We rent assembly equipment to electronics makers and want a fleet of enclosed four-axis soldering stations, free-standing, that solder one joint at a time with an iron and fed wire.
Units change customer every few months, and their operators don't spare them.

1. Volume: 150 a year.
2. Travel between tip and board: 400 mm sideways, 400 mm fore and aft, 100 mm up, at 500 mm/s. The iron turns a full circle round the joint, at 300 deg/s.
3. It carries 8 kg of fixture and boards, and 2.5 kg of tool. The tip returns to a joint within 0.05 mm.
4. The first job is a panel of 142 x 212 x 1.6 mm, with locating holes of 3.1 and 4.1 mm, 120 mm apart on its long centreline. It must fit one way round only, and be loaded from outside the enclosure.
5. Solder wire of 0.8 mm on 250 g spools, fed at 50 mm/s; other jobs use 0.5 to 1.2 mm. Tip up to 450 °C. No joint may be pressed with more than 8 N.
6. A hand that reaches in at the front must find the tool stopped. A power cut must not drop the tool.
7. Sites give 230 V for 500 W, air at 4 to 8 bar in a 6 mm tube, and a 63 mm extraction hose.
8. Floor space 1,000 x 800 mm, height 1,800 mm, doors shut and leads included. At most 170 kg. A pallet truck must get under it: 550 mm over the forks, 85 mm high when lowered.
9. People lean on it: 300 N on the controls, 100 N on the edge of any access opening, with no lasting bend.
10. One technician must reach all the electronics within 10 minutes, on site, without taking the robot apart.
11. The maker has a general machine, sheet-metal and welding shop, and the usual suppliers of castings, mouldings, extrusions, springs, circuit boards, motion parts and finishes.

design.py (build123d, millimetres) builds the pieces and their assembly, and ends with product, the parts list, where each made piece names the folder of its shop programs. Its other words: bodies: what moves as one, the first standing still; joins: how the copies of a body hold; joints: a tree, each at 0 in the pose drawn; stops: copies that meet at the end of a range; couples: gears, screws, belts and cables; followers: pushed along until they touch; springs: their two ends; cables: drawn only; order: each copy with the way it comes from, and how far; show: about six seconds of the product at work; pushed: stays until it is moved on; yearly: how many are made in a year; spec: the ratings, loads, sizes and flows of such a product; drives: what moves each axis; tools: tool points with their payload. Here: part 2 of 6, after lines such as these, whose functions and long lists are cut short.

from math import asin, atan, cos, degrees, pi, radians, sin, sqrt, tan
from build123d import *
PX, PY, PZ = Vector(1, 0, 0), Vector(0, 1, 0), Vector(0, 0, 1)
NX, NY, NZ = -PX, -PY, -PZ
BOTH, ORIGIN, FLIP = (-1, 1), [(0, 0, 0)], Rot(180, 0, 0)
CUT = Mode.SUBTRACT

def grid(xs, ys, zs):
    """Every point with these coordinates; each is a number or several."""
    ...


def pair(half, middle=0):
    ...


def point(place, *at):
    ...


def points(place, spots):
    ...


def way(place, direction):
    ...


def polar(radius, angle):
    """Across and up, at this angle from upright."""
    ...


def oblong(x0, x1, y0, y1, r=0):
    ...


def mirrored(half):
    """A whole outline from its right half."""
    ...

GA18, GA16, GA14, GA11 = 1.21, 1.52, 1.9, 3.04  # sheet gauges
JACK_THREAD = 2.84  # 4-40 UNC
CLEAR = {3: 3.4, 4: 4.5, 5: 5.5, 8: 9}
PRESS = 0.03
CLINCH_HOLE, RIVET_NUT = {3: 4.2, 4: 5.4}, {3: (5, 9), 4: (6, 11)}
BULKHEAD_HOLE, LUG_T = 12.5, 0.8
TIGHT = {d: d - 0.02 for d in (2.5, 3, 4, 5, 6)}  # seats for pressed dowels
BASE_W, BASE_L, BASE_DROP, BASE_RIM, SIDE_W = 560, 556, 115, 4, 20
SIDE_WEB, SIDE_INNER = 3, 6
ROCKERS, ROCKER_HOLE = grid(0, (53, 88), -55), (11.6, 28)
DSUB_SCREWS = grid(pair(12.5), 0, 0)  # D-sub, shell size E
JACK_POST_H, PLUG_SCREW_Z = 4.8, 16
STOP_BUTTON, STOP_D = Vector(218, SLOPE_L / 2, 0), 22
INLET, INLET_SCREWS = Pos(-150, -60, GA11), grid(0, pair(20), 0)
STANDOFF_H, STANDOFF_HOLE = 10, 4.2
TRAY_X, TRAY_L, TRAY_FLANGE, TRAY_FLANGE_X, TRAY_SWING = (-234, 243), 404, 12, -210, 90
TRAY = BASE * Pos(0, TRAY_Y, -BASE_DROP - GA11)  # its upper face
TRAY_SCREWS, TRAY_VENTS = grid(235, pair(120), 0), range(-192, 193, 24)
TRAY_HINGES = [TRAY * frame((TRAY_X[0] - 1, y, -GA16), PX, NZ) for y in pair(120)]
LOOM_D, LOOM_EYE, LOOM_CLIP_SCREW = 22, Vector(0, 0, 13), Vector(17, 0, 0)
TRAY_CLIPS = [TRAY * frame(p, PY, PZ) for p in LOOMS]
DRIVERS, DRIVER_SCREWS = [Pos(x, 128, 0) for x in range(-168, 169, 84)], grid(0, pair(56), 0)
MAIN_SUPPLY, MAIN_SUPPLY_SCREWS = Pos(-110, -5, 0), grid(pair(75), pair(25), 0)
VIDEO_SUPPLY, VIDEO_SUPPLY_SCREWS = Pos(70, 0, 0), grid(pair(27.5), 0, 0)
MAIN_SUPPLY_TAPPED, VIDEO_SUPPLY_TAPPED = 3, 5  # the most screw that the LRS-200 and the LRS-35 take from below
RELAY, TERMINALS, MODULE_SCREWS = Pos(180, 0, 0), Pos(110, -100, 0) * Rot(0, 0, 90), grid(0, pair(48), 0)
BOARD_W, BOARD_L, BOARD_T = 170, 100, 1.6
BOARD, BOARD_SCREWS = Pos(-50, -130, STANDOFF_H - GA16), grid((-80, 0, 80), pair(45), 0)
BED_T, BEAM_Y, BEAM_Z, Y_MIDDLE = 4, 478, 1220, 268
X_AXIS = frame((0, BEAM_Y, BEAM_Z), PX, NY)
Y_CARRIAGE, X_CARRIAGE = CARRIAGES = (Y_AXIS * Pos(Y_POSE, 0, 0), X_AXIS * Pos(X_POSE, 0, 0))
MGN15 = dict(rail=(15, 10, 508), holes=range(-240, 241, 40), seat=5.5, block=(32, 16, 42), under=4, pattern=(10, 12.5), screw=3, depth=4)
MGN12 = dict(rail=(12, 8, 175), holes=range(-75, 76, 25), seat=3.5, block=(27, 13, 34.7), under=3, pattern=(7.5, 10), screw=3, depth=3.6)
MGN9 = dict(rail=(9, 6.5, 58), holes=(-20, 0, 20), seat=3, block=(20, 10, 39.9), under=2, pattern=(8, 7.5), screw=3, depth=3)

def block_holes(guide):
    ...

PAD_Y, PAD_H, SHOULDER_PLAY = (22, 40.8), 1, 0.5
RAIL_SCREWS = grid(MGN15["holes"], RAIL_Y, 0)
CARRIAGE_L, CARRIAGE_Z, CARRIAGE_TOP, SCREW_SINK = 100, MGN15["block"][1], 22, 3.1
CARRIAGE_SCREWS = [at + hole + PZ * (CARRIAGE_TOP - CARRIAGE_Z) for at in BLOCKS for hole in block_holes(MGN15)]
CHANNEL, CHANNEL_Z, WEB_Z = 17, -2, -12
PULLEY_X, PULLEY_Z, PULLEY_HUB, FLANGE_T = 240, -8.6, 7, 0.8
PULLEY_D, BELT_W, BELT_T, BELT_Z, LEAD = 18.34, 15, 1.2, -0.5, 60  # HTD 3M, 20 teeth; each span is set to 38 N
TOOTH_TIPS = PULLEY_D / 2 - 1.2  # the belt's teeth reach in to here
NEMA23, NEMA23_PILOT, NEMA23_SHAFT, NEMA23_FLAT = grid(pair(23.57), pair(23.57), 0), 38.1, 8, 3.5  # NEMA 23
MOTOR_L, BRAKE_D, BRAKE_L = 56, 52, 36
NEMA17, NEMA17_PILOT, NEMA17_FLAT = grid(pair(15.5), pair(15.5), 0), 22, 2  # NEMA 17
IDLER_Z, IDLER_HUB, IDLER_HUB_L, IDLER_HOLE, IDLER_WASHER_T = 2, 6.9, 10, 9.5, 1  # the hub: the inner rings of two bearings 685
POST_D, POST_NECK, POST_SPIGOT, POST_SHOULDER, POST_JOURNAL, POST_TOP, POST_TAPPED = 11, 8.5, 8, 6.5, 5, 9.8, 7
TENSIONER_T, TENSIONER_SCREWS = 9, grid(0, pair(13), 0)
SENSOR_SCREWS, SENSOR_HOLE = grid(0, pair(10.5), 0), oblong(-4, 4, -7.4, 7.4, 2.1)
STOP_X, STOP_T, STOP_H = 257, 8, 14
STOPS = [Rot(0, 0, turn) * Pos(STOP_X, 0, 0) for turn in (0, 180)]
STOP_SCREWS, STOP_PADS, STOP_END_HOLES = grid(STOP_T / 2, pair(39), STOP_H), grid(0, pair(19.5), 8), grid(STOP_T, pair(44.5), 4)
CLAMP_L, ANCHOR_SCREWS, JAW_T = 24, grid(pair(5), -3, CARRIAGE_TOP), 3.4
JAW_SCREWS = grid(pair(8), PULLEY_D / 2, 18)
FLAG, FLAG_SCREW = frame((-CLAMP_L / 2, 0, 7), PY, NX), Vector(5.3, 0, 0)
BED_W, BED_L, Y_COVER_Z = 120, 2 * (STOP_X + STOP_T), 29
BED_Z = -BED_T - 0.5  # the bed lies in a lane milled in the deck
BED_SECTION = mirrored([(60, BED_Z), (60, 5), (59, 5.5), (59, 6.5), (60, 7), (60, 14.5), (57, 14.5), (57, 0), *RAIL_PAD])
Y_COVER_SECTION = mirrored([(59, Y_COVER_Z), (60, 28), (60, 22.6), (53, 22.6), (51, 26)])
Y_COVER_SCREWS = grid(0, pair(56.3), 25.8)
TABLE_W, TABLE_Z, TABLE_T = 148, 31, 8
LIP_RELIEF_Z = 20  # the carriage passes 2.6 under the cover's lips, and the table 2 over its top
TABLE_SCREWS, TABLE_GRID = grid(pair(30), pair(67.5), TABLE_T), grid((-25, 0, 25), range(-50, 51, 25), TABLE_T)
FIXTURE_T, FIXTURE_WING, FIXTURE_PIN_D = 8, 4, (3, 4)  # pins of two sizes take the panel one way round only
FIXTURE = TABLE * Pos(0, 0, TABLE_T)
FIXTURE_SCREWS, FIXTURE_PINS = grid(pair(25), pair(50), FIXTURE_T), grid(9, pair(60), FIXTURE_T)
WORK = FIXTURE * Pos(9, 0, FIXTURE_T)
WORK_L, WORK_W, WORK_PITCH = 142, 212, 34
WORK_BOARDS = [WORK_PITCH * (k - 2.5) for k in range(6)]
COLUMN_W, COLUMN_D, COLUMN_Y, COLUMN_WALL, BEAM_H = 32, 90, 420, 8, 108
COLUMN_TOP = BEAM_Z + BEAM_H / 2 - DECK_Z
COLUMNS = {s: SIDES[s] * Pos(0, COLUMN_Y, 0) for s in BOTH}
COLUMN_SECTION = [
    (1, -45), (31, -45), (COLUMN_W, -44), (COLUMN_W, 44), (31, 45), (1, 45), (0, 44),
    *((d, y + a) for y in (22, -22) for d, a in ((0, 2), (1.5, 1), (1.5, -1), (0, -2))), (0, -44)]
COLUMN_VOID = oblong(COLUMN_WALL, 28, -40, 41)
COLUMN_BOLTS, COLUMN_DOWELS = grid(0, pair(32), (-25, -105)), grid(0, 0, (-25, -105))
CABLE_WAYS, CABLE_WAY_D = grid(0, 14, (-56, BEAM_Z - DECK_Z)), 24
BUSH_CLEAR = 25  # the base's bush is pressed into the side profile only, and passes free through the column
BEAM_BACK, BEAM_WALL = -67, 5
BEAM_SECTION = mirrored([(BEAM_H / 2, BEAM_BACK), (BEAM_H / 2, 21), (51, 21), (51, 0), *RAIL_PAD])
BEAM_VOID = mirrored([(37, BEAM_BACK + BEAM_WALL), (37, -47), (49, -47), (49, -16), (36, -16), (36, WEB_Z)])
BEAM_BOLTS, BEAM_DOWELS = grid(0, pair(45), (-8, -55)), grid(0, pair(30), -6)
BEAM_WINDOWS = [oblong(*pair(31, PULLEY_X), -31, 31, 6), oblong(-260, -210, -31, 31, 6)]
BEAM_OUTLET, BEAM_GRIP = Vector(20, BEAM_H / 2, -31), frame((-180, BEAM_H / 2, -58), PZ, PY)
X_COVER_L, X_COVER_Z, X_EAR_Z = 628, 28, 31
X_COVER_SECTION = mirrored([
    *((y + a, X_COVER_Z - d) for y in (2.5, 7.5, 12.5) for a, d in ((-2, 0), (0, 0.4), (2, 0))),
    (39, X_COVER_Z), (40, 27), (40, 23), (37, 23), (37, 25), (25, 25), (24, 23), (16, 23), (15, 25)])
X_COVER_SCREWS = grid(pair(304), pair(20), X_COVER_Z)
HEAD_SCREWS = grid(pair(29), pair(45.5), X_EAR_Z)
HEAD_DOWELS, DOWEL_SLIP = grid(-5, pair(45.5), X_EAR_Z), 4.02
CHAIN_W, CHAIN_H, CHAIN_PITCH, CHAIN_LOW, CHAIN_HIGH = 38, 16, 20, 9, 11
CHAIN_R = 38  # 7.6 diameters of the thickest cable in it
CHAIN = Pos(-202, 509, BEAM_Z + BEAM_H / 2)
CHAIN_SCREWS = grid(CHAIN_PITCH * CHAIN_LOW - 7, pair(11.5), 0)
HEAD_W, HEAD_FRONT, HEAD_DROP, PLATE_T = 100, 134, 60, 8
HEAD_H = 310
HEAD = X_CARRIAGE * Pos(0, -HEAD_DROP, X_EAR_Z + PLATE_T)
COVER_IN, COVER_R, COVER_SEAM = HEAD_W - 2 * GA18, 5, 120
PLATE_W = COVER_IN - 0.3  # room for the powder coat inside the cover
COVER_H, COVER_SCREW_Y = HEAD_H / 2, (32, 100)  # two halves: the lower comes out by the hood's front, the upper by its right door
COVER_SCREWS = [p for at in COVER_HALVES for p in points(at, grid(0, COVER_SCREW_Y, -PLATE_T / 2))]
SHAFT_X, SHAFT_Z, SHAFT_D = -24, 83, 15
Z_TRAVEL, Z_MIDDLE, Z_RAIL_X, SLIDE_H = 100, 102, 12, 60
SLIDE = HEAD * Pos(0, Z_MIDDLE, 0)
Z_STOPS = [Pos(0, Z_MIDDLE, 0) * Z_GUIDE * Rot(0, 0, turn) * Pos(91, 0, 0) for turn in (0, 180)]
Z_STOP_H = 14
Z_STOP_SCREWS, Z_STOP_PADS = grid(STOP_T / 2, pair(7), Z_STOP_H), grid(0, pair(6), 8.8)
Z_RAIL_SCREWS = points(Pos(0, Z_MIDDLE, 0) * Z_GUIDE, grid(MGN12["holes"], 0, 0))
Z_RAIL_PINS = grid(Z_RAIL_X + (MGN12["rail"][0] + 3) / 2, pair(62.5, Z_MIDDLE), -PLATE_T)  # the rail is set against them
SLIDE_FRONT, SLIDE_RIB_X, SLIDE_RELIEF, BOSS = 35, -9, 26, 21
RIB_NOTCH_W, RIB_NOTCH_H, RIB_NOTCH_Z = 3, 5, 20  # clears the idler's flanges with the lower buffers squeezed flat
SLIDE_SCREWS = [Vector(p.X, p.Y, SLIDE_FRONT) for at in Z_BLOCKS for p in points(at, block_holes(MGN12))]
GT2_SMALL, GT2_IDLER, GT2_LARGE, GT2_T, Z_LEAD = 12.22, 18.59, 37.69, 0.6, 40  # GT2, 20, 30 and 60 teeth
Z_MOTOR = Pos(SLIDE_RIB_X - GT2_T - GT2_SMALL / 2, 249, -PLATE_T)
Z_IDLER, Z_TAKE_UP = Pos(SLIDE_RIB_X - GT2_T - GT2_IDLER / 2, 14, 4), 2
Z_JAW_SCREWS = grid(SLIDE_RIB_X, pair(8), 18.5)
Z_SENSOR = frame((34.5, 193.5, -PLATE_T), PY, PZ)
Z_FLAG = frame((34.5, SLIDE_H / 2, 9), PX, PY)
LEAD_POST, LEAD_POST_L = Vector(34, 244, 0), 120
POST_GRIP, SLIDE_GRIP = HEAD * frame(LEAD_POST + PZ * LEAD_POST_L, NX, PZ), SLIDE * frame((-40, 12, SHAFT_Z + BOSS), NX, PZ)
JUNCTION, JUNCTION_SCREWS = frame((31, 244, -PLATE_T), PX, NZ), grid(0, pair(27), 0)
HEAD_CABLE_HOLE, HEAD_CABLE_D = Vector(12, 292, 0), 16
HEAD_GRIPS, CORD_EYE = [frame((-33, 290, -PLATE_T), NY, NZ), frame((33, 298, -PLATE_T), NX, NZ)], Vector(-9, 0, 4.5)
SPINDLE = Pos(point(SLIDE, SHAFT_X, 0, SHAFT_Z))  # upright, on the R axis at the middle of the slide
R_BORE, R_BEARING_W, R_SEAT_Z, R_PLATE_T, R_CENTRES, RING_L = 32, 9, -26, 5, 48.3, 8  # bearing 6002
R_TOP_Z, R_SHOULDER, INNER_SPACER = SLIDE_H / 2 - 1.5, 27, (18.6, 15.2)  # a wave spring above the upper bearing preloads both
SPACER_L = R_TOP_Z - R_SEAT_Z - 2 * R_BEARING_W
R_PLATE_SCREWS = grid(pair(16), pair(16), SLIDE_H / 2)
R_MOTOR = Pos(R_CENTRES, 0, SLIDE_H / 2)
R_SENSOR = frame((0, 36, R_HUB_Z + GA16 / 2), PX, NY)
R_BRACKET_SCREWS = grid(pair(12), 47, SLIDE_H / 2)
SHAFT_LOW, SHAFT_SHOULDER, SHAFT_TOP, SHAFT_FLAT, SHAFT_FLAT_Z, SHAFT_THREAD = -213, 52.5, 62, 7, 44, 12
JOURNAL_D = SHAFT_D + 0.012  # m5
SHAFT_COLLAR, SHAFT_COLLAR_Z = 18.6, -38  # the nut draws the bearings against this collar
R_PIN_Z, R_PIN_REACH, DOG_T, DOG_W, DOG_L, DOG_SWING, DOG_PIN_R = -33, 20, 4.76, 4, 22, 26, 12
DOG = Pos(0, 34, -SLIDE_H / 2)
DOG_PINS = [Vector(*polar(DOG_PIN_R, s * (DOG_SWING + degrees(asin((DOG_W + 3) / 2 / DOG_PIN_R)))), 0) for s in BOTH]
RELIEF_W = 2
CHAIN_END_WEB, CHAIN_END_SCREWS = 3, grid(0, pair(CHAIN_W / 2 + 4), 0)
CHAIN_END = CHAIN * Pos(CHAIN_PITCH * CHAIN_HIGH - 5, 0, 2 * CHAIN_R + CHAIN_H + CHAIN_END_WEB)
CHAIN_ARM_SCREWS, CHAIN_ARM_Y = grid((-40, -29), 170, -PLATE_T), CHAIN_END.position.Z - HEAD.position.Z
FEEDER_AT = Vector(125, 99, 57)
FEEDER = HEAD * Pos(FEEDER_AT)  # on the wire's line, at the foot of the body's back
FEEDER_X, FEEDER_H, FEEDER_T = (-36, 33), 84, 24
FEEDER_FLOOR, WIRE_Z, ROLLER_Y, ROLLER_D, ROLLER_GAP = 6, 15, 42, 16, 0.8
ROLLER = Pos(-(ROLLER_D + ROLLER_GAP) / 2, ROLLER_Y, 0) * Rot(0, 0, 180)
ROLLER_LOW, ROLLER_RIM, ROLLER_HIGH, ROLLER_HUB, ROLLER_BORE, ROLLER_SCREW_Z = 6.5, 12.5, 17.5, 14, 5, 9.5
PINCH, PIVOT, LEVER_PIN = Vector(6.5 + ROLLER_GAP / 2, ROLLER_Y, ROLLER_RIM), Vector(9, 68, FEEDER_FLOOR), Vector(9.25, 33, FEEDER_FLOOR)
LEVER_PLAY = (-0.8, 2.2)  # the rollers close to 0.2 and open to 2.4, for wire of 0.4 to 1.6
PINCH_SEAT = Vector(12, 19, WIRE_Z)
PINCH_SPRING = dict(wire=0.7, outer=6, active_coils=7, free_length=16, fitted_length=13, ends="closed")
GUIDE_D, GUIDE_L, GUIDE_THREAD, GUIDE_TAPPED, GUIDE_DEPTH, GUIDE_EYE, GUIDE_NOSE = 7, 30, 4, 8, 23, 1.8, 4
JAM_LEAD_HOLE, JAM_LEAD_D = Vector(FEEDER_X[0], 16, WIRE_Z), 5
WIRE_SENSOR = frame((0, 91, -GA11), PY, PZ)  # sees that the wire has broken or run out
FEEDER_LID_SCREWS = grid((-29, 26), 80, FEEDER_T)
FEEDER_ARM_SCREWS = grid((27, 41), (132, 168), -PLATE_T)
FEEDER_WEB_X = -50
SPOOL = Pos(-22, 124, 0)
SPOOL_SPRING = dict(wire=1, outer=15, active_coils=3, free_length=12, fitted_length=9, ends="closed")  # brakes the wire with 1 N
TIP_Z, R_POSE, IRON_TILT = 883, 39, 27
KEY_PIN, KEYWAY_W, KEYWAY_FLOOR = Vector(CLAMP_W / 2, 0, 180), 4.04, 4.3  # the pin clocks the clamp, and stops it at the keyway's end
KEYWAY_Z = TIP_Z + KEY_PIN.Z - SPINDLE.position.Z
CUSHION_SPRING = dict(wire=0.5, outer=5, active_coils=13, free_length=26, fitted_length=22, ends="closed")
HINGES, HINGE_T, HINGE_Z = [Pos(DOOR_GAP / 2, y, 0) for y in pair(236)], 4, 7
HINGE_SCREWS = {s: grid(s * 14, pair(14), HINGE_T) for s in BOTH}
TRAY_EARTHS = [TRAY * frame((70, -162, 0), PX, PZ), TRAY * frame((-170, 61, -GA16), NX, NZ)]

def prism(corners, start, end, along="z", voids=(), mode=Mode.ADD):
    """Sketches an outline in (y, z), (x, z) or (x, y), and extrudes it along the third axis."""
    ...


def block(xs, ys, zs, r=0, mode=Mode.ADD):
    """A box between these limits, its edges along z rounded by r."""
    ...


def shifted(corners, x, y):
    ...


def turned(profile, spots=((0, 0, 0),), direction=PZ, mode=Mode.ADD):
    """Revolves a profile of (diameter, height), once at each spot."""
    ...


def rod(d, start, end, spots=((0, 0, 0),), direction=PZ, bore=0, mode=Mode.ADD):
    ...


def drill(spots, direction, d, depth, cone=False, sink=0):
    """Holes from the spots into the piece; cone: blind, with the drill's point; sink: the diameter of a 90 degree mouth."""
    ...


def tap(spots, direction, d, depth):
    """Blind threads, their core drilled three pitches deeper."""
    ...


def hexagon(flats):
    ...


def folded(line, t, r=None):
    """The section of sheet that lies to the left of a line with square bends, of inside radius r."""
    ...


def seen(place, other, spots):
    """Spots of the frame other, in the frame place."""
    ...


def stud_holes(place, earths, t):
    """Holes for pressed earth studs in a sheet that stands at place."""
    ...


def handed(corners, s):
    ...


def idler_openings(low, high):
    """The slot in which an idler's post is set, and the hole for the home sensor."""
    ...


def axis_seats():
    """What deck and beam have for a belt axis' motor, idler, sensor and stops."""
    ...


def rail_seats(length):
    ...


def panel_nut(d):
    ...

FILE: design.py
def make_stop_nut():
    return panel_nut(STOP_D)


def make_stop_switch():
    with BuildPart() as switch:
        turned([(0, -34), (20, -34), (20, -16), (STOP_D, -16), (STOP_D, 0), (30, 0), (30, 9), (25, 14), (0, 14)])
    return switch.part


def make_stop_mushroom():
    with BuildPart() as mushroom:
        turned([(0, 14), (38, 14), (40, 16), (40, 24, 3), (21, 26), (20, 25), (0, 25)])
    return mushroom.part


def make_rocker():
    w, h = (size / 2 - 0.15 for size in ROCKER_HOLE)
    with BuildPart() as rocker:
        block(pair(7.5), pair(16), (0, 2), 1)
        block(pair(w), pair(h), (-24, 0), 1.7)
        prism([(-12, 2), (12, 2), (12, 3), (0, 3.5), (-12, 7)], -5, 5, "x")
        for s in BOTH:
            prism([(s * h, -SIDE_WEB), (s * (h + 0.6), -SIDE_WEB), (s * h, -9)], -3, 3, "x")
    return rocker.part


def make_pendant_socket():
    with BuildPart() as socket:
        block(pair(15.5), pair(6.3), (0, 1), 1)
        block(pair(9.3), pair(5.3), (-9, 0), 2)
        block(pair(8.2), pair(4), (1, 7), 2)
        drill(DSUB_SCREWS, PZ, 3.2, 1)
    return socket.part


def dsub_hood():
    prism(mirrored([(16, 0), (16, 18, 2), (8, 30, 2), (7, 34)]), -7.5, 7.5, "y")
    turned([(0, 34), *((d - k * 0.8, 34 + 3 * k + z) for k in range(4) for d, z in ((9, 0), (9, 1), (11.5, 1), (11.5, 3))), (0, 46)])


def make_base_plug():
    with BuildPart() as plug:
        dsub_hood()
        block(pair(9), pair(4.8), (-4, 0), 2.5)
        block(pair(8.25), pair(4.05), (-4, 1.5), 2, CUT)
        drill(DSUB_SCREWS, PZ, 3.2, PLUG_SCREW_Z)
        rod(5.8, PLUG_SCREW_Z, 34, DSUB_SCREWS, mode=CUT)
    return plug.part


def make_plug_screw():
    with BuildPart() as screw:
        rod(JACK_THREAD, -3.5, PLUG_SCREW_Z)
        rod(5.5, PLUG_SCREW_Z, 34)
    return screw.part


def make_jack_post():
    with BuildPart() as post:
        prism(hexagon(4.75), 0, JACK_POST_H)
        rod(3, -5, 0)
        drill([(0, 0, JACK_POST_H)], NZ, JACK_THREAD, 4.2)
    return post.part


def make_pendant_plug():
    with BuildPart() as plug:
        dsub_hood()
        rod(5.5, PLUG_SCREW_Z, 34, DSUB_SCREWS)
    return plug.part


def make_mains_inlet():
    with BuildPart() as inlet:
        block(pair(26), pair(24), (0, 3), 4)
        block(pair(23.7), pair(13.7), (-42, 0), 2)
        prism(shifted(mirrored([(12, -8), (12, 3), (7, 8)]), -7, 0), -14, 3, mode=CUT)
        for x, y in ((-14, -2), (-7, 2), (0, -2)):
            block(pair(1, x), pair(2, y), (-14, 0))
        block((10, 20), pair(11), (3, 4), 1)
        drill(INLET_SCREWS, PZ, CLEAR[3], 3)
    return inlet.part


def make_deck_plug():
    with BuildPart() as plug:
        turned([(0, -15), (8, -15), (8, -10), (12, -10), (12, 0), (17, 0), (17, 2), (12, 2), (12, 5), (15, 5), (15, 13), (12, 13), (12, 28), (9, 33), (0, 33)])
    return plug.part


# ---------------------------------------------------------------- electronics
TRAY_NUTS = [*(p for at in DRIVERS for p in points(at, DRIVER_SCREWS)), *(p for at in (RELAY, TERMINALS) for p in points(at, MODULE_SCREWS)),
             *(p for at in TRAY_CLIPS for p in seen(TRAY, at, [LOOM_CLIP_SCREW]))]
BOARD_POSTS = [Vector(p.X, p.Y, 0) for p in points(BOARD, BOARD_SCREWS)]


def make_tray():
    with BuildPart() as tray:
        prism(folded([(TRAY_L / 2, -TRAY_FLANGE), (TRAY_L / 2, 0), (-TRAY_L / 2, 0), (-TRAY_L / 2, -TRAY_FLANGE)], GA16), TRAY_FLANGE_X, TRAY_X[1], "x")
        block((TRAY_X[0], TRAY_FLANGE_X), pair(TRAY_L / 2 - 4), (-GA16, 0))
        drill([(p.X, p.Y, 0) for at in TRAY_HINGES for p in seen(TRAY, at, HINGE_SCREWS[1])], NZ, CLINCH_HOLE[4], GA16)
        drill(TRAY_SCREWS + points(MAIN_SUPPLY, MAIN_SUPPLY_SCREWS), NZ, CLEAR[4], GA16)
        drill(points(VIDEO_SUPPLY, VIDEO_SUPPLY_SCREWS), NZ, CLEAR[3], GA16)
        drill(TRAY_NUTS, NZ, CLINCH_HOLE[3], GA16)
        drill(BOARD_POSTS, NZ, STANDOFF_HOLE, GA16)
        stud_holes(TRAY, TRAY_EARTHS, GA16)
        for x in TRAY_VENTS:  # air comes in here and leaves through the rear plate
            block(pair(9, x), (-73, -69), (-GA16, 0), 2, CUT)
    return tray.part


def make_hinge_packer():
    with BuildPart() as packer:
        block((-21, -5), pair(25), (-GA16, 0), 1)
        drill(HINGE_SCREWS[-1], NZ, CLEAR[4], HINGE_T + GA16)
    return packer.part


def make_loom_clip():
    with BuildPart() as clip:
        block((0, LOOM_CLIP_SCREW.X + 5), pair(5), (0, 3))
        rod(LOOM_D + 3, -5, 5, [LOOM_EYE], PY)
        rod(LOOM_D, -5, 5, [LOOM_EYE], PY, mode=CUT)
        drill([LOOM_CLIP_SCREW], PZ, CLEAR[3], 3)
    return clip.part


def make_control_board():
    with BuildPart() as board:
        block(pair(BOARD_W / 2), pair(BOARD_L / 2), (0, BOARD_T))
        drill(BOARD_SCREWS, PZ, 3.2, BOARD_T)
    return board.part


def make_driver():
    with BuildPart() as driver:
        block(pair(38), pair(59), (0, 3), 2)
        block((-38, 26), pair(50), (3, 34), 2)
        for ys in ((-44, -8), (4, 44)):
            block((26, 37), ys, (3, 22))
        for x in range(-32, 21, 8):
            block(pair(2, x), pair(50), (29, 34), mode=CUT)
        drill(DRIVER_SCREWS, PZ, CLEAR[3], 3)
    return driver.part


def power_supply(length, width, screws, d, depth):
    with BuildPart() as supply:
        block(pair(length / 2), pair(width / 2), (0, 30), 1)
        block((length / 2 - 14, length / 2), pair(width / 2 - 4), (18, 30), mode=CUT)
        for x in range(-32, 25, 8):
            block(pair(1.5, x), pair(width / 2 - 14), (29, 30), mode=CUT)
        drill(screws, PZ, d, depth + 0.5)
    return supply.part


def make_main_supply():
    return power_supply(215, 115, MAIN_SUPPLY_SCREWS, 4, MAIN_SUPPLY_TAPPED)


def make_video_supply():
    return power_supply(99, 82, VIDEO_SUPPLY_SCREWS, 3, VIDEO_SUPPLY_TAPPED)


def make_safety_relay():
    with BuildPart() as relay:
        block(pair(22.5), pair(53), (0, 3), 2)
        prism(mirrored([(42, 3), (42, 30), (28, 30), (28, 55)]), -22.5, 22.5, "x")
        drill(MODULE_SCREWS, PZ, CLEAR[3], 3)
    return relay.part


def make_terminal_strip():
    with BuildPart() as strip:
        block(pair(11), pair(53), (0, 3), 2)
        block(pair(11), pair(41), (3, 12))
        for y in range(-40, 41, 10):
            block(pair(11), pair(1, y), (12, 18))
        drill(MODULE_SCREWS, PZ, CLEAR[3], 3)
    return strip.part


def make_earth_bar():
    with BuildPart() as bar:
        block(pair(4.5), pair(53), (0, 3), 1)
        block(pair(4.5), pair(40), (3, 9))
        drill(MODULE_SCREWS, PZ, CLEAR[3], 3)
    return bar.part


LUG_END = Vector(15, 0, 2)


def make_earth_lug():
    with BuildPart() as lug:
        rod(9, 0, LUG_T, bore=4.3)
        block((3, 10), pair(1.5), (0, LUG_T))
        rod(3.8, -6, 0, [LUG_END], PX)
    return lug.part


def cable_bush(d, length):
    with BuildPart() as bush:
        turned([(d - 3, -length), (d - 1, -length), (d + 0.04, 1 - length), (d + 0.04, 0), (d + 3, 0), (d + 3, 1.5), (d - 3, 1.5, 1)])
    return bush.part


def make_deck_bush():
    return cable_bush(CABLE_WAY_D, 13)


def make_base_bush():
    return cable_bush(CABLE_WAY_D, SIDE_W + COLUMN_WALL)


def make_beam_bush():
    return cable_bush(CABLE_WAY_D, COLUMN_WALL)


def make_head_bush():
    return cable_bush(HEAD_CABLE_D, PLATE_T)


def make_feeder_bush():
    return cable_bush(JAM_LEAD_D, 5)


CLIP_EYE = Vector(0, 0, 7)


def make_cable_clip():
    with BuildPart() as clip:
        block(pair(9), pair(9), (0, 2), 2)
        rod(11, -3, 3, [CLIP_EYE], PY, bore=8)
    return clip.part


# ---------------------------------------------------------------- guides, motors and belts
def guide_section(guide, play=0):
    """A rail's section with its two ball grooves."""
    w, h = guide["rail"][0] / 2 + play, guide["rail"][1]
    return mirrored([(w, 0), (w, 0.56 * h), (w - 0.12 * h, 0.68 * h), (w, 0.8 * h), (w, h + play)])


def guide_rail(guide):
    (_, h, length), d = guide["rail"], guide["screw"]
    with BuildPart() as rail:
        prism(guide_section(guide), *pair(length / 2), "x")
        drill(grid(guide["holes"], 0, h), NZ, CLEAR[d], h)
        drill(grid(guide["holes"], 0, h), NZ, 2 * d + 0.2, h - guide["seat"])
    return rail.part


def make_rail():
    return guide_rail(MGN15)


def make_z_rail():
    return guide_rail(MGN12)


def make_cushion_rail():
    return guide_rail(MGN9)


def guide_block(guide):
    w, h, length = guide["block"]
    with BuildPart() as runner:
        block(pair(0.33 * length), pair(w / 2), (guide["under"], h))
        block(pair(length / 2), pair(w / 2 - 0.4), (guide["under"], h - 0.5))
        prism(guide_section(guide, 0.04), *pair(length / 2), "x", mode=CUT)
        drill(block_holes(guide), NZ, guide["screw"], guide["depth"])
    return runner.part


def make_block():
    return guide_block(MGN15)


def make_z_block():
    return guide_block(MGN12)


def make_cushion_block():
    return guide_block(MGN9)


def large_stator():
    block(pair(28.2), pair(28.2), (-5, 0), 5)
    prism(mirrored([(18.5, -28.2), (18.5, -18.5, 4), (28.2, -18.5), (28.2, 18.5), (18.5, 18.5, 4), (18.5, 28.2)]), -MOTOR_L, -5)
    turned([(0, 0), (NEMA23_PILOT, 0), (NEMA23_PILOT, 1.1), (NEMA23_PILOT - 1, 1.6), (0, 1.6)])
    rod(NEMA23_SHAFT + 0.1, -52, 1.6, mode=CUT)
    rod(31, -44, -10, mode=CUT)
    drill(NEMA23, NZ, 4.8, 5)


def make_large_motor():
    with BuildPart() as motor:
        large_stator()
    return motor.part


def make_z_motor():
    """Springs apply the brake on its rear whenever the coil has no current."""
    with BuildPart() as motor:
        large_stator()
        turned([(0, -MOTOR_L), (BRAKE_D, -MOTOR_L), (BRAKE_D, -MOTOR_L - BRAKE_L, 2), (0, -MOTOR_L - BRAKE_L)])
    return motor.part


def make_small_motor():
    with BuildPart() as motor:
        prism(mirrored([(17, -21.1), (21.1, -17), (21.1, 17), (17, 21.1)]), -40, 0)
        turned([(0, 0), (NEMA17_PILOT, 0), (NEMA17_PILOT, 1.5), (NEMA17_PILOT - 1, 2), (0, 2)])
        rod(5.1, -37, 2, mode=CUT)
        rod(23, -31, -9, mode=CUT)
        drill(NEMA17, NZ, 3, 5)
    return motor.part


def rotor(d, flat, ends, core_d, core):
    with BuildPart() as shaft:
        rod(d, *ends)
        rod(core_d, *core)
        block((flat, d), pair(d), (4, ends[1]), mode=CUT)
    return shaft.part


def make_large_rotor():
    return rotor(NEMA23_SHAFT, NEMA23_FLAT, (-51.9, 21), 30, (-43.9, -10.1))


def make_small_rotor():
    return rotor(5, NEMA17_FLAT, (-36.9, 24), 22, (-30.9, -9.1))


def tooth_gaps(d, teeth, low, high):
    rod(0.6 * pi * d / teeth, low, high, [(*polar(d / 2 - 0.2, 360 * k / teeth), 0) for k in range(teeth)], mode=CUT)


def pulley(d, teeth, belt, bore, hub):
    low = PULLEY_HUB + FLANGE_T
    high, rim = low + belt + 0.6, d + 4.3
    with BuildPart() as wheel:
        turned([(bore, 0), (hub, 0), (hub, PULLEY_HUB), (rim, PULLEY_HUB), (rim, low), (d, low), (d, high), (rim, high), (rim, high + FLANGE_T), (bore, high + FLANGE_T)])
        tooth_gaps(d, teeth, low, high)
        drill([(0, 0, PULLEY_HUB / 2)], PX, 3, hub / 2)
    return wheel.part


def make_pulley():
    return pulley(PULLEY_D, 20, BELT_W, NEMA23_SHAFT, 18)


def make_z_pulley():
    return pulley(GT2_SMALL, 20, 10, NEMA23_SHAFT, 18)


def make_r_pulley():
    return pulley(GT2_LARGE, 60, 6, SHAFT_D, 25)


def make_r_pinion():
    return pulley(GT2_SMALL, 20, 6, 5, 16)


def timing_belt(d1, d2, to, t, width):
    """The belt's back round a wheel at the origin and one at "to"; its teeth are left out"""
    def loop(extra):
        r1, r2, span = d1 / 2 + extra, d2 / 2 + extra, Vector(to.X, to.Y)
        along = span.normalized()
        lean = (r1 - r2) / span.length
        left, right = (along * lean + PZ.cross(along) * (s * sqrt(1 - lean**2)) for s in BOTH)
        return Wire([Edge.make_three_point_arc(left * r1, along * -r1, right * r1), Edge.make_line(right * r1, span + right * r2),
                     Edge.make_three_point_arc(span + right * r2, span + along * r2, span + left * r2), Edge.make_line(span + left * r2, left * r1)])

    with BuildPart() as belt:
        extrude(Face(loop(t), [loop(0)]), amount=width, dir=PZ)
    return belt.part


def make_belt():
    return timing_belt(PULLEY_D, PULLEY_D, PX * 2 * PULLEY_X, BELT_T, BELT_W)


def make_z_belt():
    return timing_belt(GT2_IDLER, GT2_SMALL, Z_MOTOR.position - Z_IDLER.position, GT2_T, 10)


def make_r_belt():
    return timing_belt(GT2_LARGE, GT2_SMALL, PX * R_CENTRES, GT2_T, 6)


def make_home_sensor():
    with BuildPart() as sensor:
        prism(mirrored([(13.5, -3), (13.5, 0), (6.7, 0), (6.7, 20), (2.5, 20), (2.5, 11)]), -3, 3, "x")
        drill(SENSOR_SCREWS, NZ, CLEAR[3], 3)
    return sensor.part


def make_home_flag():
    with BuildPart() as flag:
        prism(folded([(-GA18 / 2, 14), (-GA18 / 2, 0), (TOOTH_TIPS, 0)], GA18, 0.7), -5, 5, "y")
        drill([FLAG_SCREW], PZ, CLEAR[3], GA18)
    return flag.part


def idler_faces(belt):
    return pair(belt / 2 + 0.3 + FLANGE_T, IDLER_HUB_L / 2)


def idler(d, teeth, belt):
    (bottom, top), rim = idler_faces(belt), d + 3.4
    low, high = bottom + FLANGE_T, top - FLANGE_T
    with BuildPart() as wheel:
        turned([(IDLER_HOLE, bottom), (rim, bottom), (rim, low), (d, low), (d, high), (rim, high), (rim, top), (IDLER_HOLE, top),
                (IDLER_HOLE, IDLER_HUB_L), (IDLER_HUB + 0.06, IDLER_HUB_L), (IDLER_HUB + 0.06, 0), (IDLER_HOLE, 0)])
        tooth_gaps(d, teeth, low, high)
    return wheel.part


def make_idler():
    return idler(PULLEY_D, 20, BELT_W)


def make_z_idler():
    return idler(GT2_IDLER, 30, 10)


def make_idler_hub():
    with BuildPart() as hub:
        rod(IDLER_HUB, 0, IDLER_HUB_L, bore=POST_JOURNAL)
    return hub.part


def make_idler_washer():
    with BuildPart() as washer:
        rod(POST_SHOULDER, 0, IDLER_WASHER_T, bore=3.2)
    return washer.part


def post_profile(reach, belt):
    """An idler post from its top down; the bearings' shoulder stands reach above what it is pressed into."""
    spigot, neck, end = POST_SPIGOT + PRESS, idler_faces(belt)[0] - 0.9, -reach - 7.5
    return [(POST_JOURNAL - 0.6, POST_TOP), (POST_JOURNAL, POST_TOP - 0.3), (POST_JOURNAL, 0), (POST_SHOULDER, 0), (POST_SHOULDER, -1),
            (POST_NECK, -1), (POST_NECK, neck), (POST_D, neck), (POST_D, -reach), (spigot, -reach), (spigot, end + 0.8), (spigot - 0.6, end)]


POST_PROFILE, Z_POST_PROFILE = post_profile(IDLER_Z - WEB_Z, BELT_W), post_profile(Z_IDLER.position.Z, 10)


def idler_post(profile):
    with BuildPart() as post:
        turned([(0, POST_TOP), *profile, (0, profile[-1][1])])
        tap([(0, 0, POST_TOP)], NZ, 3, POST_TAPPED)
    return post.part

def make_idler_post():
    return idler_post(POST_PROFILE)


def make_z_idler_post():
    return idler_post(Z_POST_PROFILE)


def make_tension_block():
    with BuildPart() as tensioner:
        block(pair(9), pair(20), (-TENSIONER_T, 0), 2)
        drill([(0, 0, 0)], NZ, POST_SPIGOT, TENSIONER_T, sink=POST_SPIGOT + 1)
        for at in TENSIONER_SCREWS:
            block((-3.25, 5.25), pair(CLEAR[4] / 2, at.Y), (-TENSIONER_T, 0), CLEAR[4] / 2, CUT)
    return tensioner.part


def make_stop_bar():
    with BuildPart() as bar:
        block((0, STOP_T), pair(49.5), (0, STOP_H))
        prism(mirrored([(30, 0), (26.5, PAD_H + 0.5, 6)]), 0, STOP_T, "x", mode=CUT)  # bridges the rails' shoulders
        drill(STOP_SCREWS, NZ, CLEAR[3], STOP_H)
        drill(STOP_END_HOLES, NX, 4, STOP_T)
    return bar.part


def make_belt_anchor():
    face = PULLEY_D / 2
    with BuildPart() as anchor:
        prism([(-7.5, BELT_Z), (face, BELT_Z), (face, CARRIAGE_TOP), (2, CARRIAGE_TOP), (2, CARRIAGE_Z), (-7.5, CARRIAGE_Z)], *pair(CLAMP_L / 2), "x")
        for x in range(-CLAMP_L // 2, CLAMP_L // 2 + 1, 3):  # grooves for the teeth of an HTD 3M belt
            prism(oblong(*pair(0.95, x), -3, 15.5, 0.95), TOOTH_TIPS, face, "y", mode=CUT)
        drill(JAW_SCREWS, NY, 3, face - 2)
        tap([(p.X, p.Y, CARRIAGE_Z) for p in ANCHOR_SCREWS], NZ, 3, 7)
        tap([point(FLAG, FLAG_SCREW)], PX, 3, 6)
    return anchor.part


def make_belt_jaw():
    heel, face = PULLEY_D / 2, PULLEY_D / 2 + BELT_T
    with BuildPart() as jaw:
        prism([(face, BELT_Z), (face + JAW_T, BELT_Z), (face + JAW_T, CARRIAGE_TOP), (heel, CARRIAGE_TOP), (heel, 20.5), (face, 20.5)], *pair(CLAMP_L / 2), "x")
        drill(JAW_SCREWS, PY, CLEAR[3], BELT_T + JAW_T)
    return jaw.part


def carriage_cuts():
    """What both carriages have: sunk screws for blocks and anchor, and a window for the belt clamp."""
    spots = CARRIAGE_SCREWS + ANCHOR_SCREWS
    drill(spots, NZ, CLEAR[3], CARRIAGE_TOP - CARRIAGE_Z)
    rod(6.2, -SCREW_SINK, 12, spots, mode=CUT)
    block(pair(CLAMP_L / 2 + 2), (1.5, 16.5), (CARRIAGE_Z, CARRIAGE_TOP), 3, CUT)


# ---------------------------------------------------------------- Y table
def make_y_bed():
    with BuildPart() as bed:
        prism(BED_SECTION, *pair(BED_L / 2), "x")
        rail_seats(BED_L)
        drill(RAIL_SCREWS + [p + NZ * STOP_H for at in STOPS for p in points(at, STOP_SCREWS)], NZ, CLEAR[3], -BED_Z)
        drill([(PULLEY_X, 0, 0)], NZ, 26, -BED_Z)
        idler_openings(BED_Z, 0)
    return bed.part


def make_y_cover():
    with BuildPart() as cover:
        prism(Y_COVER_SECTION, *pair(BED_L / 2), "x")
        for s in BOTH:
            tap([p + PX * (s * BED_L / 2) for p in Y_COVER_SCREWS], NX * s, 3, 8)
    return cover.part


def make_y_end_plate():
    with BuildPart() as plate:
        prism(oblong(*pair(BED_W / 2), 0.3 - BED_T, Y_COVER_Z + 0.3, 1.5), 0, GA14, "x")
        drill(Y_COVER_SCREWS, PX, CLEAR[3], GA14)
        drill([p + NX * STOP_T for p in STOP_END_HOLES], PX, CLEAR[4], GA14)
    return plate.part


def make_y_carriage():
    with BuildPart() as carriage:
        prism(mirrored([(85, CARRIAGE_Z), (85, TABLE_Z + 5), (TABLE_W / 2 + 0.1, TABLE_Z + 5), (TABLE_W / 2 + 0.1, TABLE_Z), (63, TABLE_Z),
                        (63, LIP_RELIEF_Z), (50, LIP_RELIEF_Z), (50, CARRIAGE_TOP)]), *pair(CARRIAGE_L / 2), "x")
        carriage_cuts()
        drill([(p.X, p.Y, TABLE_Z) for p in TABLE_SCREWS], NZ, 4, TABLE_Z - CARRIAGE_Z)
    return carriage.part


def make_table():
    with BuildPart() as table:
        block(pair(CARRIAGE_L / 2), pair(TABLE_W / 2), (0, TABLE_T), 1)
        drill(TABLE_SCREWS, NZ, CLEAR[4], TABLE_T)
        drill(TABLE_SCREWS, NZ, 7.8, 4.2)
        drill(TABLE_GRID, NZ, 5, TABLE_T)
        for at, d in zip(FIXTURE_PINS, FIXTURE_PIN_D):
            drill([(at.X, at.Y, TABLE_T)], NZ, TIGHT[d], TABLE_T, sink=d + 0.6)
    return table.part


def make_fixture():
    """Its wings reach to 2 from the panel's edges, so that every joint is backed up"""
    with BuildPart() as fixture:
        block(pair(CARRIAGE_L / 2 - 4), pair(TABLE_W / 2 - 2), (0, FIXTURE_T), 3)
        block(pair(WORK_L / 2 - 2, FIXTURE_PINS[0].X), pair(WORK_W / 2 - 2), (FIXTURE_T - FIXTURE_WING, FIXTURE_T), 3)
        drill(FIXTURE_SCREWS, NZ, CLEAR[5], FIXTURE_T, sink=11.2)
        for at, d in zip(FIXTURE_PINS, FIXTURE_PIN_D):
            drill([at], NZ, d + 0.1, FIXTURE_T)
    return fixture.part


def make_work_panel():
    with BuildPart() as panel:
        block(pair(WORK_L / 2), pair(WORK_W / 2), (0, BOARD_T), 2)
        for y in WORK_BOARDS[1:]:
            for xs in ((-64, -6), (6, 64)):
                block(xs, pair(1.5, y - WORK_PITCH / 2), (0, BOARD_T), mode=CUT)
        for at, d in zip(seen(WORK, FIXTURE, FIXTURE_PINS), FIXTURE_PIN_D):
            drill([at], PZ, d + 0.1, BOARD_T)
        for at in grid((-30, 28), WORK_BOARDS, BOARD_T):
            block(pair(4, at.X), pair(5, at.Y), (BOARD_T, BOARD_T + 2))
    return panel.part


def make_work_connector():
    with BuildPart() as connector:
        block(pair(3), pair(5), (0, 5))
        block(pair(2), pair(4), (2, 5), mode=CUT)
    return connector.part


# ---------------------------------------------------------------- bridge
def beam_end(s, spots):
    return [p + PX * (s * BASE_W / 2) for p in spots]


def column(s):
    """s is -1 on the left. The face that is bolted to base and beam lies on x = 0."""
    outward = PX * s
    bolts = COLUMN_BOLTS + seen(COLUMNS[s], X_AXIS, beam_end(s, BEAM_BOLTS))
    with BuildPart() as post:
        prism(handed(COLUMN_SECTION, s), -BASE_DROP, COLUMN_TOP, voids=[handed(COLUMN_VOID, s)])
        drill(bolts, outward, CLEAR[8], COLUMN_WALL)
        rod(14.5, 28, COLUMN_W, bolts, outward, mode=CUT)
        drill(COLUMN_DOWELS + seen(COLUMNS[s], X_AXIS, beam_end(s, BEAM_DOWELS)), outward, 6.1, COLUMN_WALL, sink=7)
        drill(CABLE_WAYS[:1], outward, BUSH_CLEAR, COLUMN_WALL)
        drill(CABLE_WAYS[1:], outward, CABLE_WAY_D, COLUMN_WALL)
        drill([(p.X, -COLUMN_D / 2, p.Z) for p in seen(COLUMNS[s], X_AXIS, [p for p in X_COVER_SCREWS if p.X * s > 0])], PY, 4, 5)
    return post.part


def make_left_column():
    return column(-1)


def make_right_column():
    return column(1)


def make_beam():
    with BuildPart() as beam:
        prism(BEAM_SECTION, *pair(BASE_W / 2), "x", [BEAM_VOID])
        rail_seats(BASE_W)
        axis_seats()
        drill(RAIL_SCREWS, NZ, 3, -WEB_Z)
        for window in BEAM_WINDOWS:
            prism(window, BEAM_BACK, BEAM_BACK + BEAM_WALL, mode=CUT)
        for s in BOTH:
            tap(beam_end(s, BEAM_BOLTS), NX * s, 8, 14)
            drill(beam_end(s, BEAM_DOWELS), NX * s, TIGHT[6], 10, cone=True, sink=6.8)
        drill([BEAM_OUTLET], NY, CABLE_WAY_D, BEAM_WALL)
        tap([BEAM_GRIP.position], NY, 3, 7)
        drill(seen(X_AXIS, CHAIN, CHAIN_SCREWS), NY, 3, BEAM_WALL)
    return beam.part


def make_x_cover():
    with BuildPart() as cover:
        prism(X_COVER_SECTION, *pair(X_COVER_L / 2), "x")
        drill(X_COVER_SCREWS, NZ, CLEAR[4], 5)
    return cover.part


def make_x_carriage():
    with BuildPart() as carriage:
        prism(mirrored([(50, CARRIAGE_Z), (50, X_EAR_Z), (41, X_EAR_Z), (41, CARRIAGE_TOP)]), *pair(CARRIAGE_L / 2), "x")
        carriage_cuts()
        drill(HEAD_SCREWS, NZ, 4, X_EAR_Z - CARRIAGE_Z)
        drill(HEAD_DOWELS, NZ, TIGHT[4], X_EAR_Z - CARRIAGE_Z, sink=4.6)
    return carriage.part


def make_drag_chain():
    middle = CHAIN_R + CHAIN_H / 2
    line = [(CHAIN_PITCH * CHAIN_HIGH, 2 * middle), (-middle, 2 * middle), (-middle, 0), (CHAIN_PITCH * CHAIN_LOW, 0)]
    room = [(line[0][0], 2 * middle - 2), (2 - middle, 2 * middle - 2), (2 - middle, 2), (line[3][0], 2)]
    joints = [*(Pos(CHAIN_PITCH * k, 0, CHAIN_H / 2) for k in range(CHAIN_LOW)), *(Pos(CHAIN_PITCH * k, 0, middle + CHAIN_R) for k in range(CHAIN_HIGH)),
              *(Pos(0, 0, middle) * Rot(0, turn, 0) * Pos(0, 0, -CHAIN_R) for turn in range(30, 151, 30))]
    with BuildPart() as chain:
        prism(folded(line, CHAIN_H, middle - CHAIN_H), *pair(CHAIN_W / 2), "y")
        prism(folded(room, CHAIN_H - 4, middle - CHAIN_H + 2), *pair(CHAIN_W / 2 - 4), "y", mode=CUT)
        with Locations(*joints):
            Box(10, CHAIN_W - 8, CHAIN_H + 3, mode=CUT)
        with Locations(*(at * Pos(0, y, 0) for at in joints for y in pair(CHAIN_W / 2))):
            Box(1.5, 3, CHAIN_H + 3, mode=CUT)
        block((line[3][0] - 16, line[3][0]), pair(CHAIN_W / 2 - 4), (2, CHAIN_H), mode=CUT)
        drill(CHAIN_SCREWS, PZ, CLEAR[3], 2)
    return chain.part


def make_chain_end():
    """Hangs under the head's arm, astride the last link; its two pins into that link are left out"""
    low = -CHAIN_H - CHAIN_END_WEB
    with BuildPart() as end:
        block(pair(6), pair(CHAIN_W / 2 + 8), (low, 0), 1)
        block(pair(6), pair(CHAIN_W / 2 + 0.3), (low, 0.3 - CHAIN_END_WEB), mode=CUT)
        drill(CHAIN_END_SCREWS, NZ, 3, 8)
    return end.part


# ---------------------------------------------------------------- head
PLATE_SCREWS = [Vector(p.X, p.Y, 0) for p in seen(HEAD, X_CARRIAGE, HEAD_SCREWS)]


def make_back_plate():
    sensor = Z_SENSOR.position
    with BuildPart() as plate:
        block(pair(PLATE_W / 2), (2, HEAD_H - 2), (-PLATE_T, 0))
        drill(PLATE_SCREWS, NZ, CLEAR[4], PLATE_T)
        drill(PLATE_SCREWS, NZ, 7.8, 4.2)
        drill(Z_RAIL_SCREWS + [p + NZ * Z_STOP_H for at in Z_STOPS for p in points(at, Z_STOP_SCREWS)], NZ, 3, PLATE_T)
        drill(points(Z_SENSOR, SENSOR_SCREWS) + points(JUNCTION, JUNCTION_SCREWS) + [at.position for at in HEAD_GRIPS], PZ, 3, PLATE_T)
        drill(FEEDER_ARM_SCREWS + CHAIN_ARM_SCREWS, PZ, 4, PLATE_T)
        drill([LEAD_POST], NZ, 3, PLATE_T)
        drill([p + PZ * PLATE_T for p in Z_RAIL_PINS], NZ, TIGHT[3], PLATE_T, sink=3.6)
        drill([p + PZ * PLATE_T for p in seen(HEAD, X_CARRIAGE, HEAD_DOWELS)], NZ, DOWEL_SLIP, PLATE_T, sink=4.6)
        for at, d in ((Z_MOTOR.position, NEMA23_PILOT + 0.1), *((p, CLEAR[4]) for p in points(Z_MOTOR, NEMA23))):  # slots to tighten the belt
            block(pair(d / 2, at.X), pair(d / 2 + Z_TAKE_UP, at.Y), (-PLATE_T, 0), d / 2, CUT)
        drill([(Z_IDLER.position.X, Z_IDLER.position.Y, 0)], NZ, POST_SPIGOT, PLATE_T, sink=POST_SPIGOT + 1)
        drill([HEAD_CABLE_HOLE], NZ, HEAD_CABLE_D, PLATE_T)
        prism([(sensor.X + y, sensor.Y + x, r) for x, y, r in SENSOR_HOLE], -PLATE_T, 0, mode=CUT)
        for s in BOTH:
            tap([p + PX * (s * PLATE_W / 2) for p in COVER_SCREWS], NX * s, 3, 6)
    return plate.part


def make_z_stop():
    with BuildPart() as stop:
        block((0, STOP_T), pair(11), (0, Z_STOP_H))
        drill(Z_STOP_SCREWS, NZ, CLEAR[3], Z_STOP_H)
    return stop.part


def make_z_slide():
    """The Z carriage, which is also the housing of the R bearings"""
    top, seat, (left, right) = SLIDE_H / 2, MGN12["block"][1], pair(BOSS, SHAFT_X)
    with BuildPart() as slide:
        prism([(SLIDE_RIB_X, 3), (right, 3), (right, seat), (33, seat), (33, 3), (44, 3), (44, SLIDE_FRONT), (right, SLIDE_FRONT),
               (right, SHAFT_Z + BOSS, 3), (left, SHAFT_Z + BOSS, 3), (left, SLIDE_RELIEF), (SLIDE_RIB_X, SLIDE_RELIEF)], -top, top, "y")
        prism(oblong(left, SLIDE_RIB_X + RIB_NOTCH_W, -RIB_NOTCH_Z, RIB_NOTCH_Z, RIB_NOTCH_W), -top, RIB_NOTCH_H - top, "y", mode=CUT)
        drill([(SHAFT_X, top, SHAFT_Z)], NY, R_BORE, top - R_SEAT_Z, sink=R_BORE + 1)
        drill([(SHAFT_X, top, SHAFT_Z)], NY, R_SHOULDER, SLIDE_H)
        tap(seen(SLIDE, SPINDLE, R_PLATE_SCREWS + R_BRACKET_SCREWS), NY, 3, 8)
        tap([point(Z_FLAG, FLAG_SCREW)], NY, 3, 6)
        drill(SLIDE_SCREWS, NZ, CLEAR[3], SLIDE_FRONT - seat)
        tap(Z_JAW_SCREWS, PX, 3, 6)
        tap(seen(SLIDE, SLIDE_GRIP, ORIGIN), NZ, 3, 7)
        tap(seen(SLIDE, SPINDLE * DOG, ORIGIN), PY, 3, 7)
        drill(seen(SLIDE, SPINDLE * DOG, DOG_PINS), PY, TIGHT[3], 8, cone=True, sink=3.6)
    return slide.part


def make_z_belt_jaw():
    with BuildPart() as jaw:
        prism([(-GT2_T, 3), (-GT2_T, 22), (0, 22), (0, 24), (-5, 24), (-5, 3)], *pair(CLAMP_L / 2), "y")
        for y in range(-CLAMP_L // 2, CLAMP_L // 2 + 1, 2):  # grooves for the teeth of a GT2 belt
            prism(oblong(*pair(0.62, y), 0, 15, 0.62), -GT2_T - 0.75, -GT2_T, "x", mode=CUT)
        drill([p + NX * SLIDE_RIB_X for p in Z_JAW_SCREWS], NX, CLEAR[3], 5)
    return jaw.part


def make_lead_post():
    with BuildPart() as post:
        prism(hexagon(6), 0, LEAD_POST_L)
        rod(3, -6, 0)
        drill([(0, 0, LEAD_POST_L)], NZ, 3, 8)
    return post.part


def coil(spring):
    with BuildPart() as tube:
        rod(spring["outer"], 0, spring["fitted_length"], bore=spring["outer"] - 2 * spring["wire"])
    return tube.part


def make_pinch_spring():
    return coil(PINCH_SPRING)


def make_cushion_spring():
    return coil(CUSHION_SPRING)


def make_spool_spring():
    return coil(SPOOL_SPRING)


def make_junction_box():
    with BuildPart() as box:
        block(pair(15), pair(31), (0, 3), 2)
        block(pair(15), pair(22), (3, 26), 2)
        drill(JUNCTION_SCREWS, PZ, CLEAR[3], 3)
    return box.part


def make_chain_arm():
    with BuildPart() as arm:
        prism(folded([(CHAIN_ARM_Y + GA14, -100), (CHAIN_ARM_Y + GA14, -PLATE_T), (160, -PLATE_T)], GA14), -46, -16, "x")
        drill(seen(HEAD, CHAIN_END, CHAIN_END_SCREWS), PY, CLEAR[3], GA14)
        drill(CHAIN_ARM_SCREWS, NZ, CLEAR[4], GA14)
    return arm.part


def make_output_shaft():
    root = SHAFT_THREAD - 1.6
    with BuildPart() as shaft:
        turned([(0, SHAFT_LOW), (SHAFT_D - 1.2, SHAFT_LOW), (SHAFT_D, SHAFT_LOW + 0.6), (SHAFT_D, SHAFT_COLLAR_Z),
                (SHAFT_COLLAR, SHAFT_COLLAR_Z), (SHAFT_COLLAR, R_SEAT_Z), (JOURNAL_D, R_SEAT_Z), (JOURNAL_D, R_TOP_Z),
                (SHAFT_D, R_TOP_Z), (SHAFT_D, SHAFT_SHOULDER - 0.3), (SHAFT_D - 0.6, SHAFT_SHOULDER),
                (root, SHAFT_SHOULDER), (root, SHAFT_SHOULDER + RELIEF_W), (SHAFT_THREAD, SHAFT_SHOULDER + RELIEF_W),
                (SHAFT_THREAD, SHAFT_TOP - 0.8), (root, SHAFT_TOP), (0, SHAFT_TOP)])
        prism(oblong(*pair(KEYWAY_W / 2), SHAFT_LOW - KEYWAY_W, KEYWAY_Z + KEYWAY_W / 2, KEYWAY_W / 2), KEYWAY_FLOOR, SHAFT_D, "x", mode=CUT)
        rod(TIGHT[4], *pair(SHAFT_COLLAR), [(0, 0, R_PIN_Z)], way(Rot(0, 0, -R_POSE), PY), mode=CUT)
        block((SHAFT_FLAT, SHAFT_D), pair(SHAFT_D), (SHAFT_FLAT_Z, SHAFT_SHOULDER), mode=CUT)
    return shaft.part


def make_r_dog():
    with BuildPart() as dog:
        block(pair(DOG_W / 2), (-DOG_L, DOG_PIN_R + 4), (-DOG_T, 0), DOG_W / 2)
        rod(14, -DOG_T, 0)
        drill(ORIGIN, NZ, 4.2, DOG_T)
    return dog.part


def spacer(sizes, length):
    with BuildPart() as tube:
        rod(sizes[0], 0, length, bore=sizes[1])
    return tube.part


def make_inner_spacer():
    return spacer(INNER_SPACER, SPACER_L)


def make_wave_spring():
    return spacer((R_BORE - 0.5, R_SHOULDER), SLIDE_H / 2 - R_TOP_Z)


def make_shaft_ring():
    return spacer(INNER_SPACER, RING_L)


def make_r_motor_plate():
    with BuildPart() as plate:
        block((-BOSS, R_CENTRES + 22), pair(22), (0, R_PLATE_T), 3)
        drill([(0, 0, 0)], PZ, R_SHOULDER, R_PLATE_T)
        drill([(p.X, p.Y, R_PLATE_T) for p in R_PLATE_SCREWS], NZ, CLEAR[3], R_PLATE_T, sink=6.72)
        for at, d in ((R_MOTOR.position, NEMA17_PILOT + 0.3), *((p, CLEAR[3]) for p in points(R_MOTOR, NEMA17))):  # slots to tighten the belt
            block(pair(d / 2 + 1, at.X), pair(d / 2, at.Y), (0, R_PLATE_T), d / 2, CUT)
    return plate.part


def make_r_flag():
    with BuildPart() as flag:  # half a disc, so that the sensor tells which way home lies
        rod(45, 0, GA16)
        block((0, 23), pair(23), (0, GA16), mode=CUT)
        rod(25, 0, GA16)
        with BuildSketch():
            Circle(SHAFT_D / 2 + 0.1)
            split(bisect_by=Plane.YZ.rotated((0, 0, R_POSE)).offset(SHAFT_FLAT + 0.1), keep=Keep.BOTTOM)
        extrude(amount=GA16, mode=CUT)
    return flag.part


def make_r_sensor_bracket():
    top, at = SLIDE_H / 2, R_SENSOR.position
    with BuildPart() as bracket:
        prism(folded([(at.Y - GA11, at.Z + 16), (at.Y - GA11, top), (54, top)], GA11), -17, 17, "x")
        prism(shifted(SENSOR_HOLE, 0, at.Z), at.Y - GA11, at.Y, "y", mode=CUT)
        drill(points(R_SENSOR, SENSOR_SCREWS), NY, 3, GA11)
        drill(R_BRACKET_SCREWS, PZ, CLEAR[3], GA11)
    return bracket.part


def make_head_cover():
    half = HEAD_W / 2
    with BuildPart() as cover:
        prism(folded([(half, 0.3 - PLATE_T), (half, HEAD_FRONT), (-half, HEAD_FRONT), (-half, COVER_SEAM)], GA18, COVER_R), 0, COVER_H, "y")
        drill(grid(half, COVER_SCREW_Y, -PLATE_T / 2), NX, CLEAR[3], GA18)
    return cover.part


def make_head_cheek():
    """The cover's left wall is welded on and ground flush, since no punch gets into so deep a U"""
    with BuildPart() as cheek:
        block((-HEAD_W / 2, GA18 - HEAD_W / 2), (0, COVER_H), (0.3 - PLATE_T, COVER_SEAM))
        drill(grid(-HEAD_W / 2, COVER_SCREW_Y, -PLATE_T / 2), PX, CLEAR[3], GA18)
    return cheek.part


HEAD_LID = mirrored([(COVER_IN / 2 - 0.05, 0.3 - PLATE_T), (COVER_IN / 2 - 0.05, HEAD_FRONT - GA18 - 0.05, COVER_R)])


def make_head_lid():
    with BuildPart() as lid:
        prism(HEAD_LID, 0, GA18, "y")
    return lid.part


def make_head_floor():
    half = SHAFT_D / 2 + 1.5
    with BuildPart() as floor:
        prism(HEAD_LID, 0, GA18, "y")
        prism(oblong(*pair(half, SHAFT_X), -30, SHAFT_Z + half, half), 0, GA18, "y", mode=CUT)
    return floor.part


# ---------------------------------------------------------------- wire feeder
def make_feeder_arm():
    back, spool = -PLATE_T - FEEDER_AT.Z, SPOOL.position
    with BuildPart() as arm:
        prism(folded([(FEEDER_X[1], 0), (FEEDER_WEB_X, 0), (FEEDER_WEB_X, back), (-106, back)], GA11), 19, 82, "y")
        prism([(spool.X - 14, 80), (17, 80), (17, 100, 4), (spool.X + 14, 100, 4), (spool.X + 14, spool.Y + 14, 14), (spool.X - 14, spool.Y + 14, 14)], -GA11, 0)
        prism([(y, WIRE_SENSOR.position.Y + x, r) for x, y, r in SENSOR_HOLE], -GA11, 0, mode=CUT)
        drill(points(WIRE_SENSOR, SENSOR_SCREWS), PZ, 3, GA11)
        drill([ROLLER.position], NZ, NEMA17_PILOT + 0.4, GA11)
        drill(points(ROLLER, NEMA17), NZ, CLEAR[3], GA11)
        drill([spool], NZ, CLEAR[5], GA11)
        drill(seen(FEEDER, HEAD, FEEDER_ARM_SCREWS), NZ, CLEAR[4], GA11)
    return arm.part


def cord_grip(d):
    with BuildPart() as grip:
        block((CORD_EYE.X, 4), pair(4.5), (0, 2.5))
        rod(8.6, -4.5, 4.5, [CORD_EYE], PY)
        rod(d, -4.5, 4.5, [CORD_EYE], PY, mode=CUT)
        drill([(0, 0, 0)], PZ, CLEAR[3], 2.5)
    return grip.part


def make_cord_grip():
    return cord_grip(5)


def make_iron_cord_grip():
    return cord_grip(6)


def make_camera_cord_grip():
    return cord_grip(4)


def make_feeder_body():
    left, right = FEEDER_X
    screws = [p + PZ * FEEDER_FLOOR for p in points(ROLLER, NEMA17)]
    with BuildPart() as body:
        block(FEEDER_X, (0, FEEDER_H), (0, FEEDER_T), 1.5)
        block((left + 5, right - 10), (8, FEEDER_H - 8), (FEEDER_FLOOR, FEEDER_T), 5, CUT)
        drill([ROLLER.position], PZ, 9, FEEDER_FLOOR)
        drill(screws, NZ, CLEAR[3], FEEDER_FLOOR)
        drill(screws, NZ, 6.2, SCREW_SINK)
        drill([PIVOT], NZ, 3, FEEDER_FLOOR)
        drill([LEVER_PIN], NZ, TIGHT[2.5], FEEDER_FLOOR)
        for y, direction in ((0, PY), (FEEDER_H, NY)):
            drill([(0, y, WIRE_Z)], direction, GUIDE_D, 8, sink=GUIDE_D + 0.8)
        drill([(right, PINCH_SEAT.Y, WIRE_Z)], NX, 8, 10)
        tap(FEEDER_LID_SCREWS, NZ, 3, 6)
        drill([JAM_LEAD_HOLE], PX, JAM_LEAD_D, 5)
        drill([(left, ROLLER_Y, ROLLER_SCREW_Z)], PX, 4.5, 5)  # lets a key reach the roller's set screw
    return body.part


def make_feeder_lid():
    with BuildPart() as lid:
        block(FEEDER_X, (0, FEEDER_H), (0, GA18), 1.5)
        block((-18, 16), (22, 56), (0, GA18), 4, CUT)
        drill([(p.X, p.Y, 0) for p in FEEDER_LID_SCREWS], PZ, CLEAR[3], GA18)
    return lid.part


def make_feed_roller():
    with BuildPart() as roller:  # its rim is knurled
        rod(ROLLER_HUB, ROLLER_LOW, ROLLER_RIM, bore=ROLLER_BORE)
        rod(ROLLER_D, ROLLER_RIM, ROLLER_HIGH, bore=ROLLER_BORE)
        drill([(0, 0, ROLLER_SCREW_Z)], PX, 3, ROLLER_HUB / 2)
    return roller.part

def make_pinch_lever():
    low, high = FEEDER_FLOOR + 0.1, ROLLER_RIM - 0.6
    with BuildPart() as lever:
        prism([(4.4, 13, 3), (14, 13, 3), (14, 73, 3), (2.5, 73, 3), (2.5, 41, 5), (4.4, 35, 5)], low, high)
        block((5, 14), (13, 25), (high, 22), 3)
        rod(6.4, high - ROLLER_RIM, 0, [PINCH])
        drill([PINCH], NZ, 4, ROLLER_RIM - low)
        drill([PIVOT], PZ, 4.1, high - FEEDER_FLOOR)
        drill([LEVER_PIN + NX * (sum(LEVER_PLAY) / 2)], PZ, 2.5 + LEVER_PLAY[1] - LEVER_PLAY[0], high - FEEDER_FLOOR)
        drill([PINCH_SEAT], PX, 6.5, 3)
    return lever.part
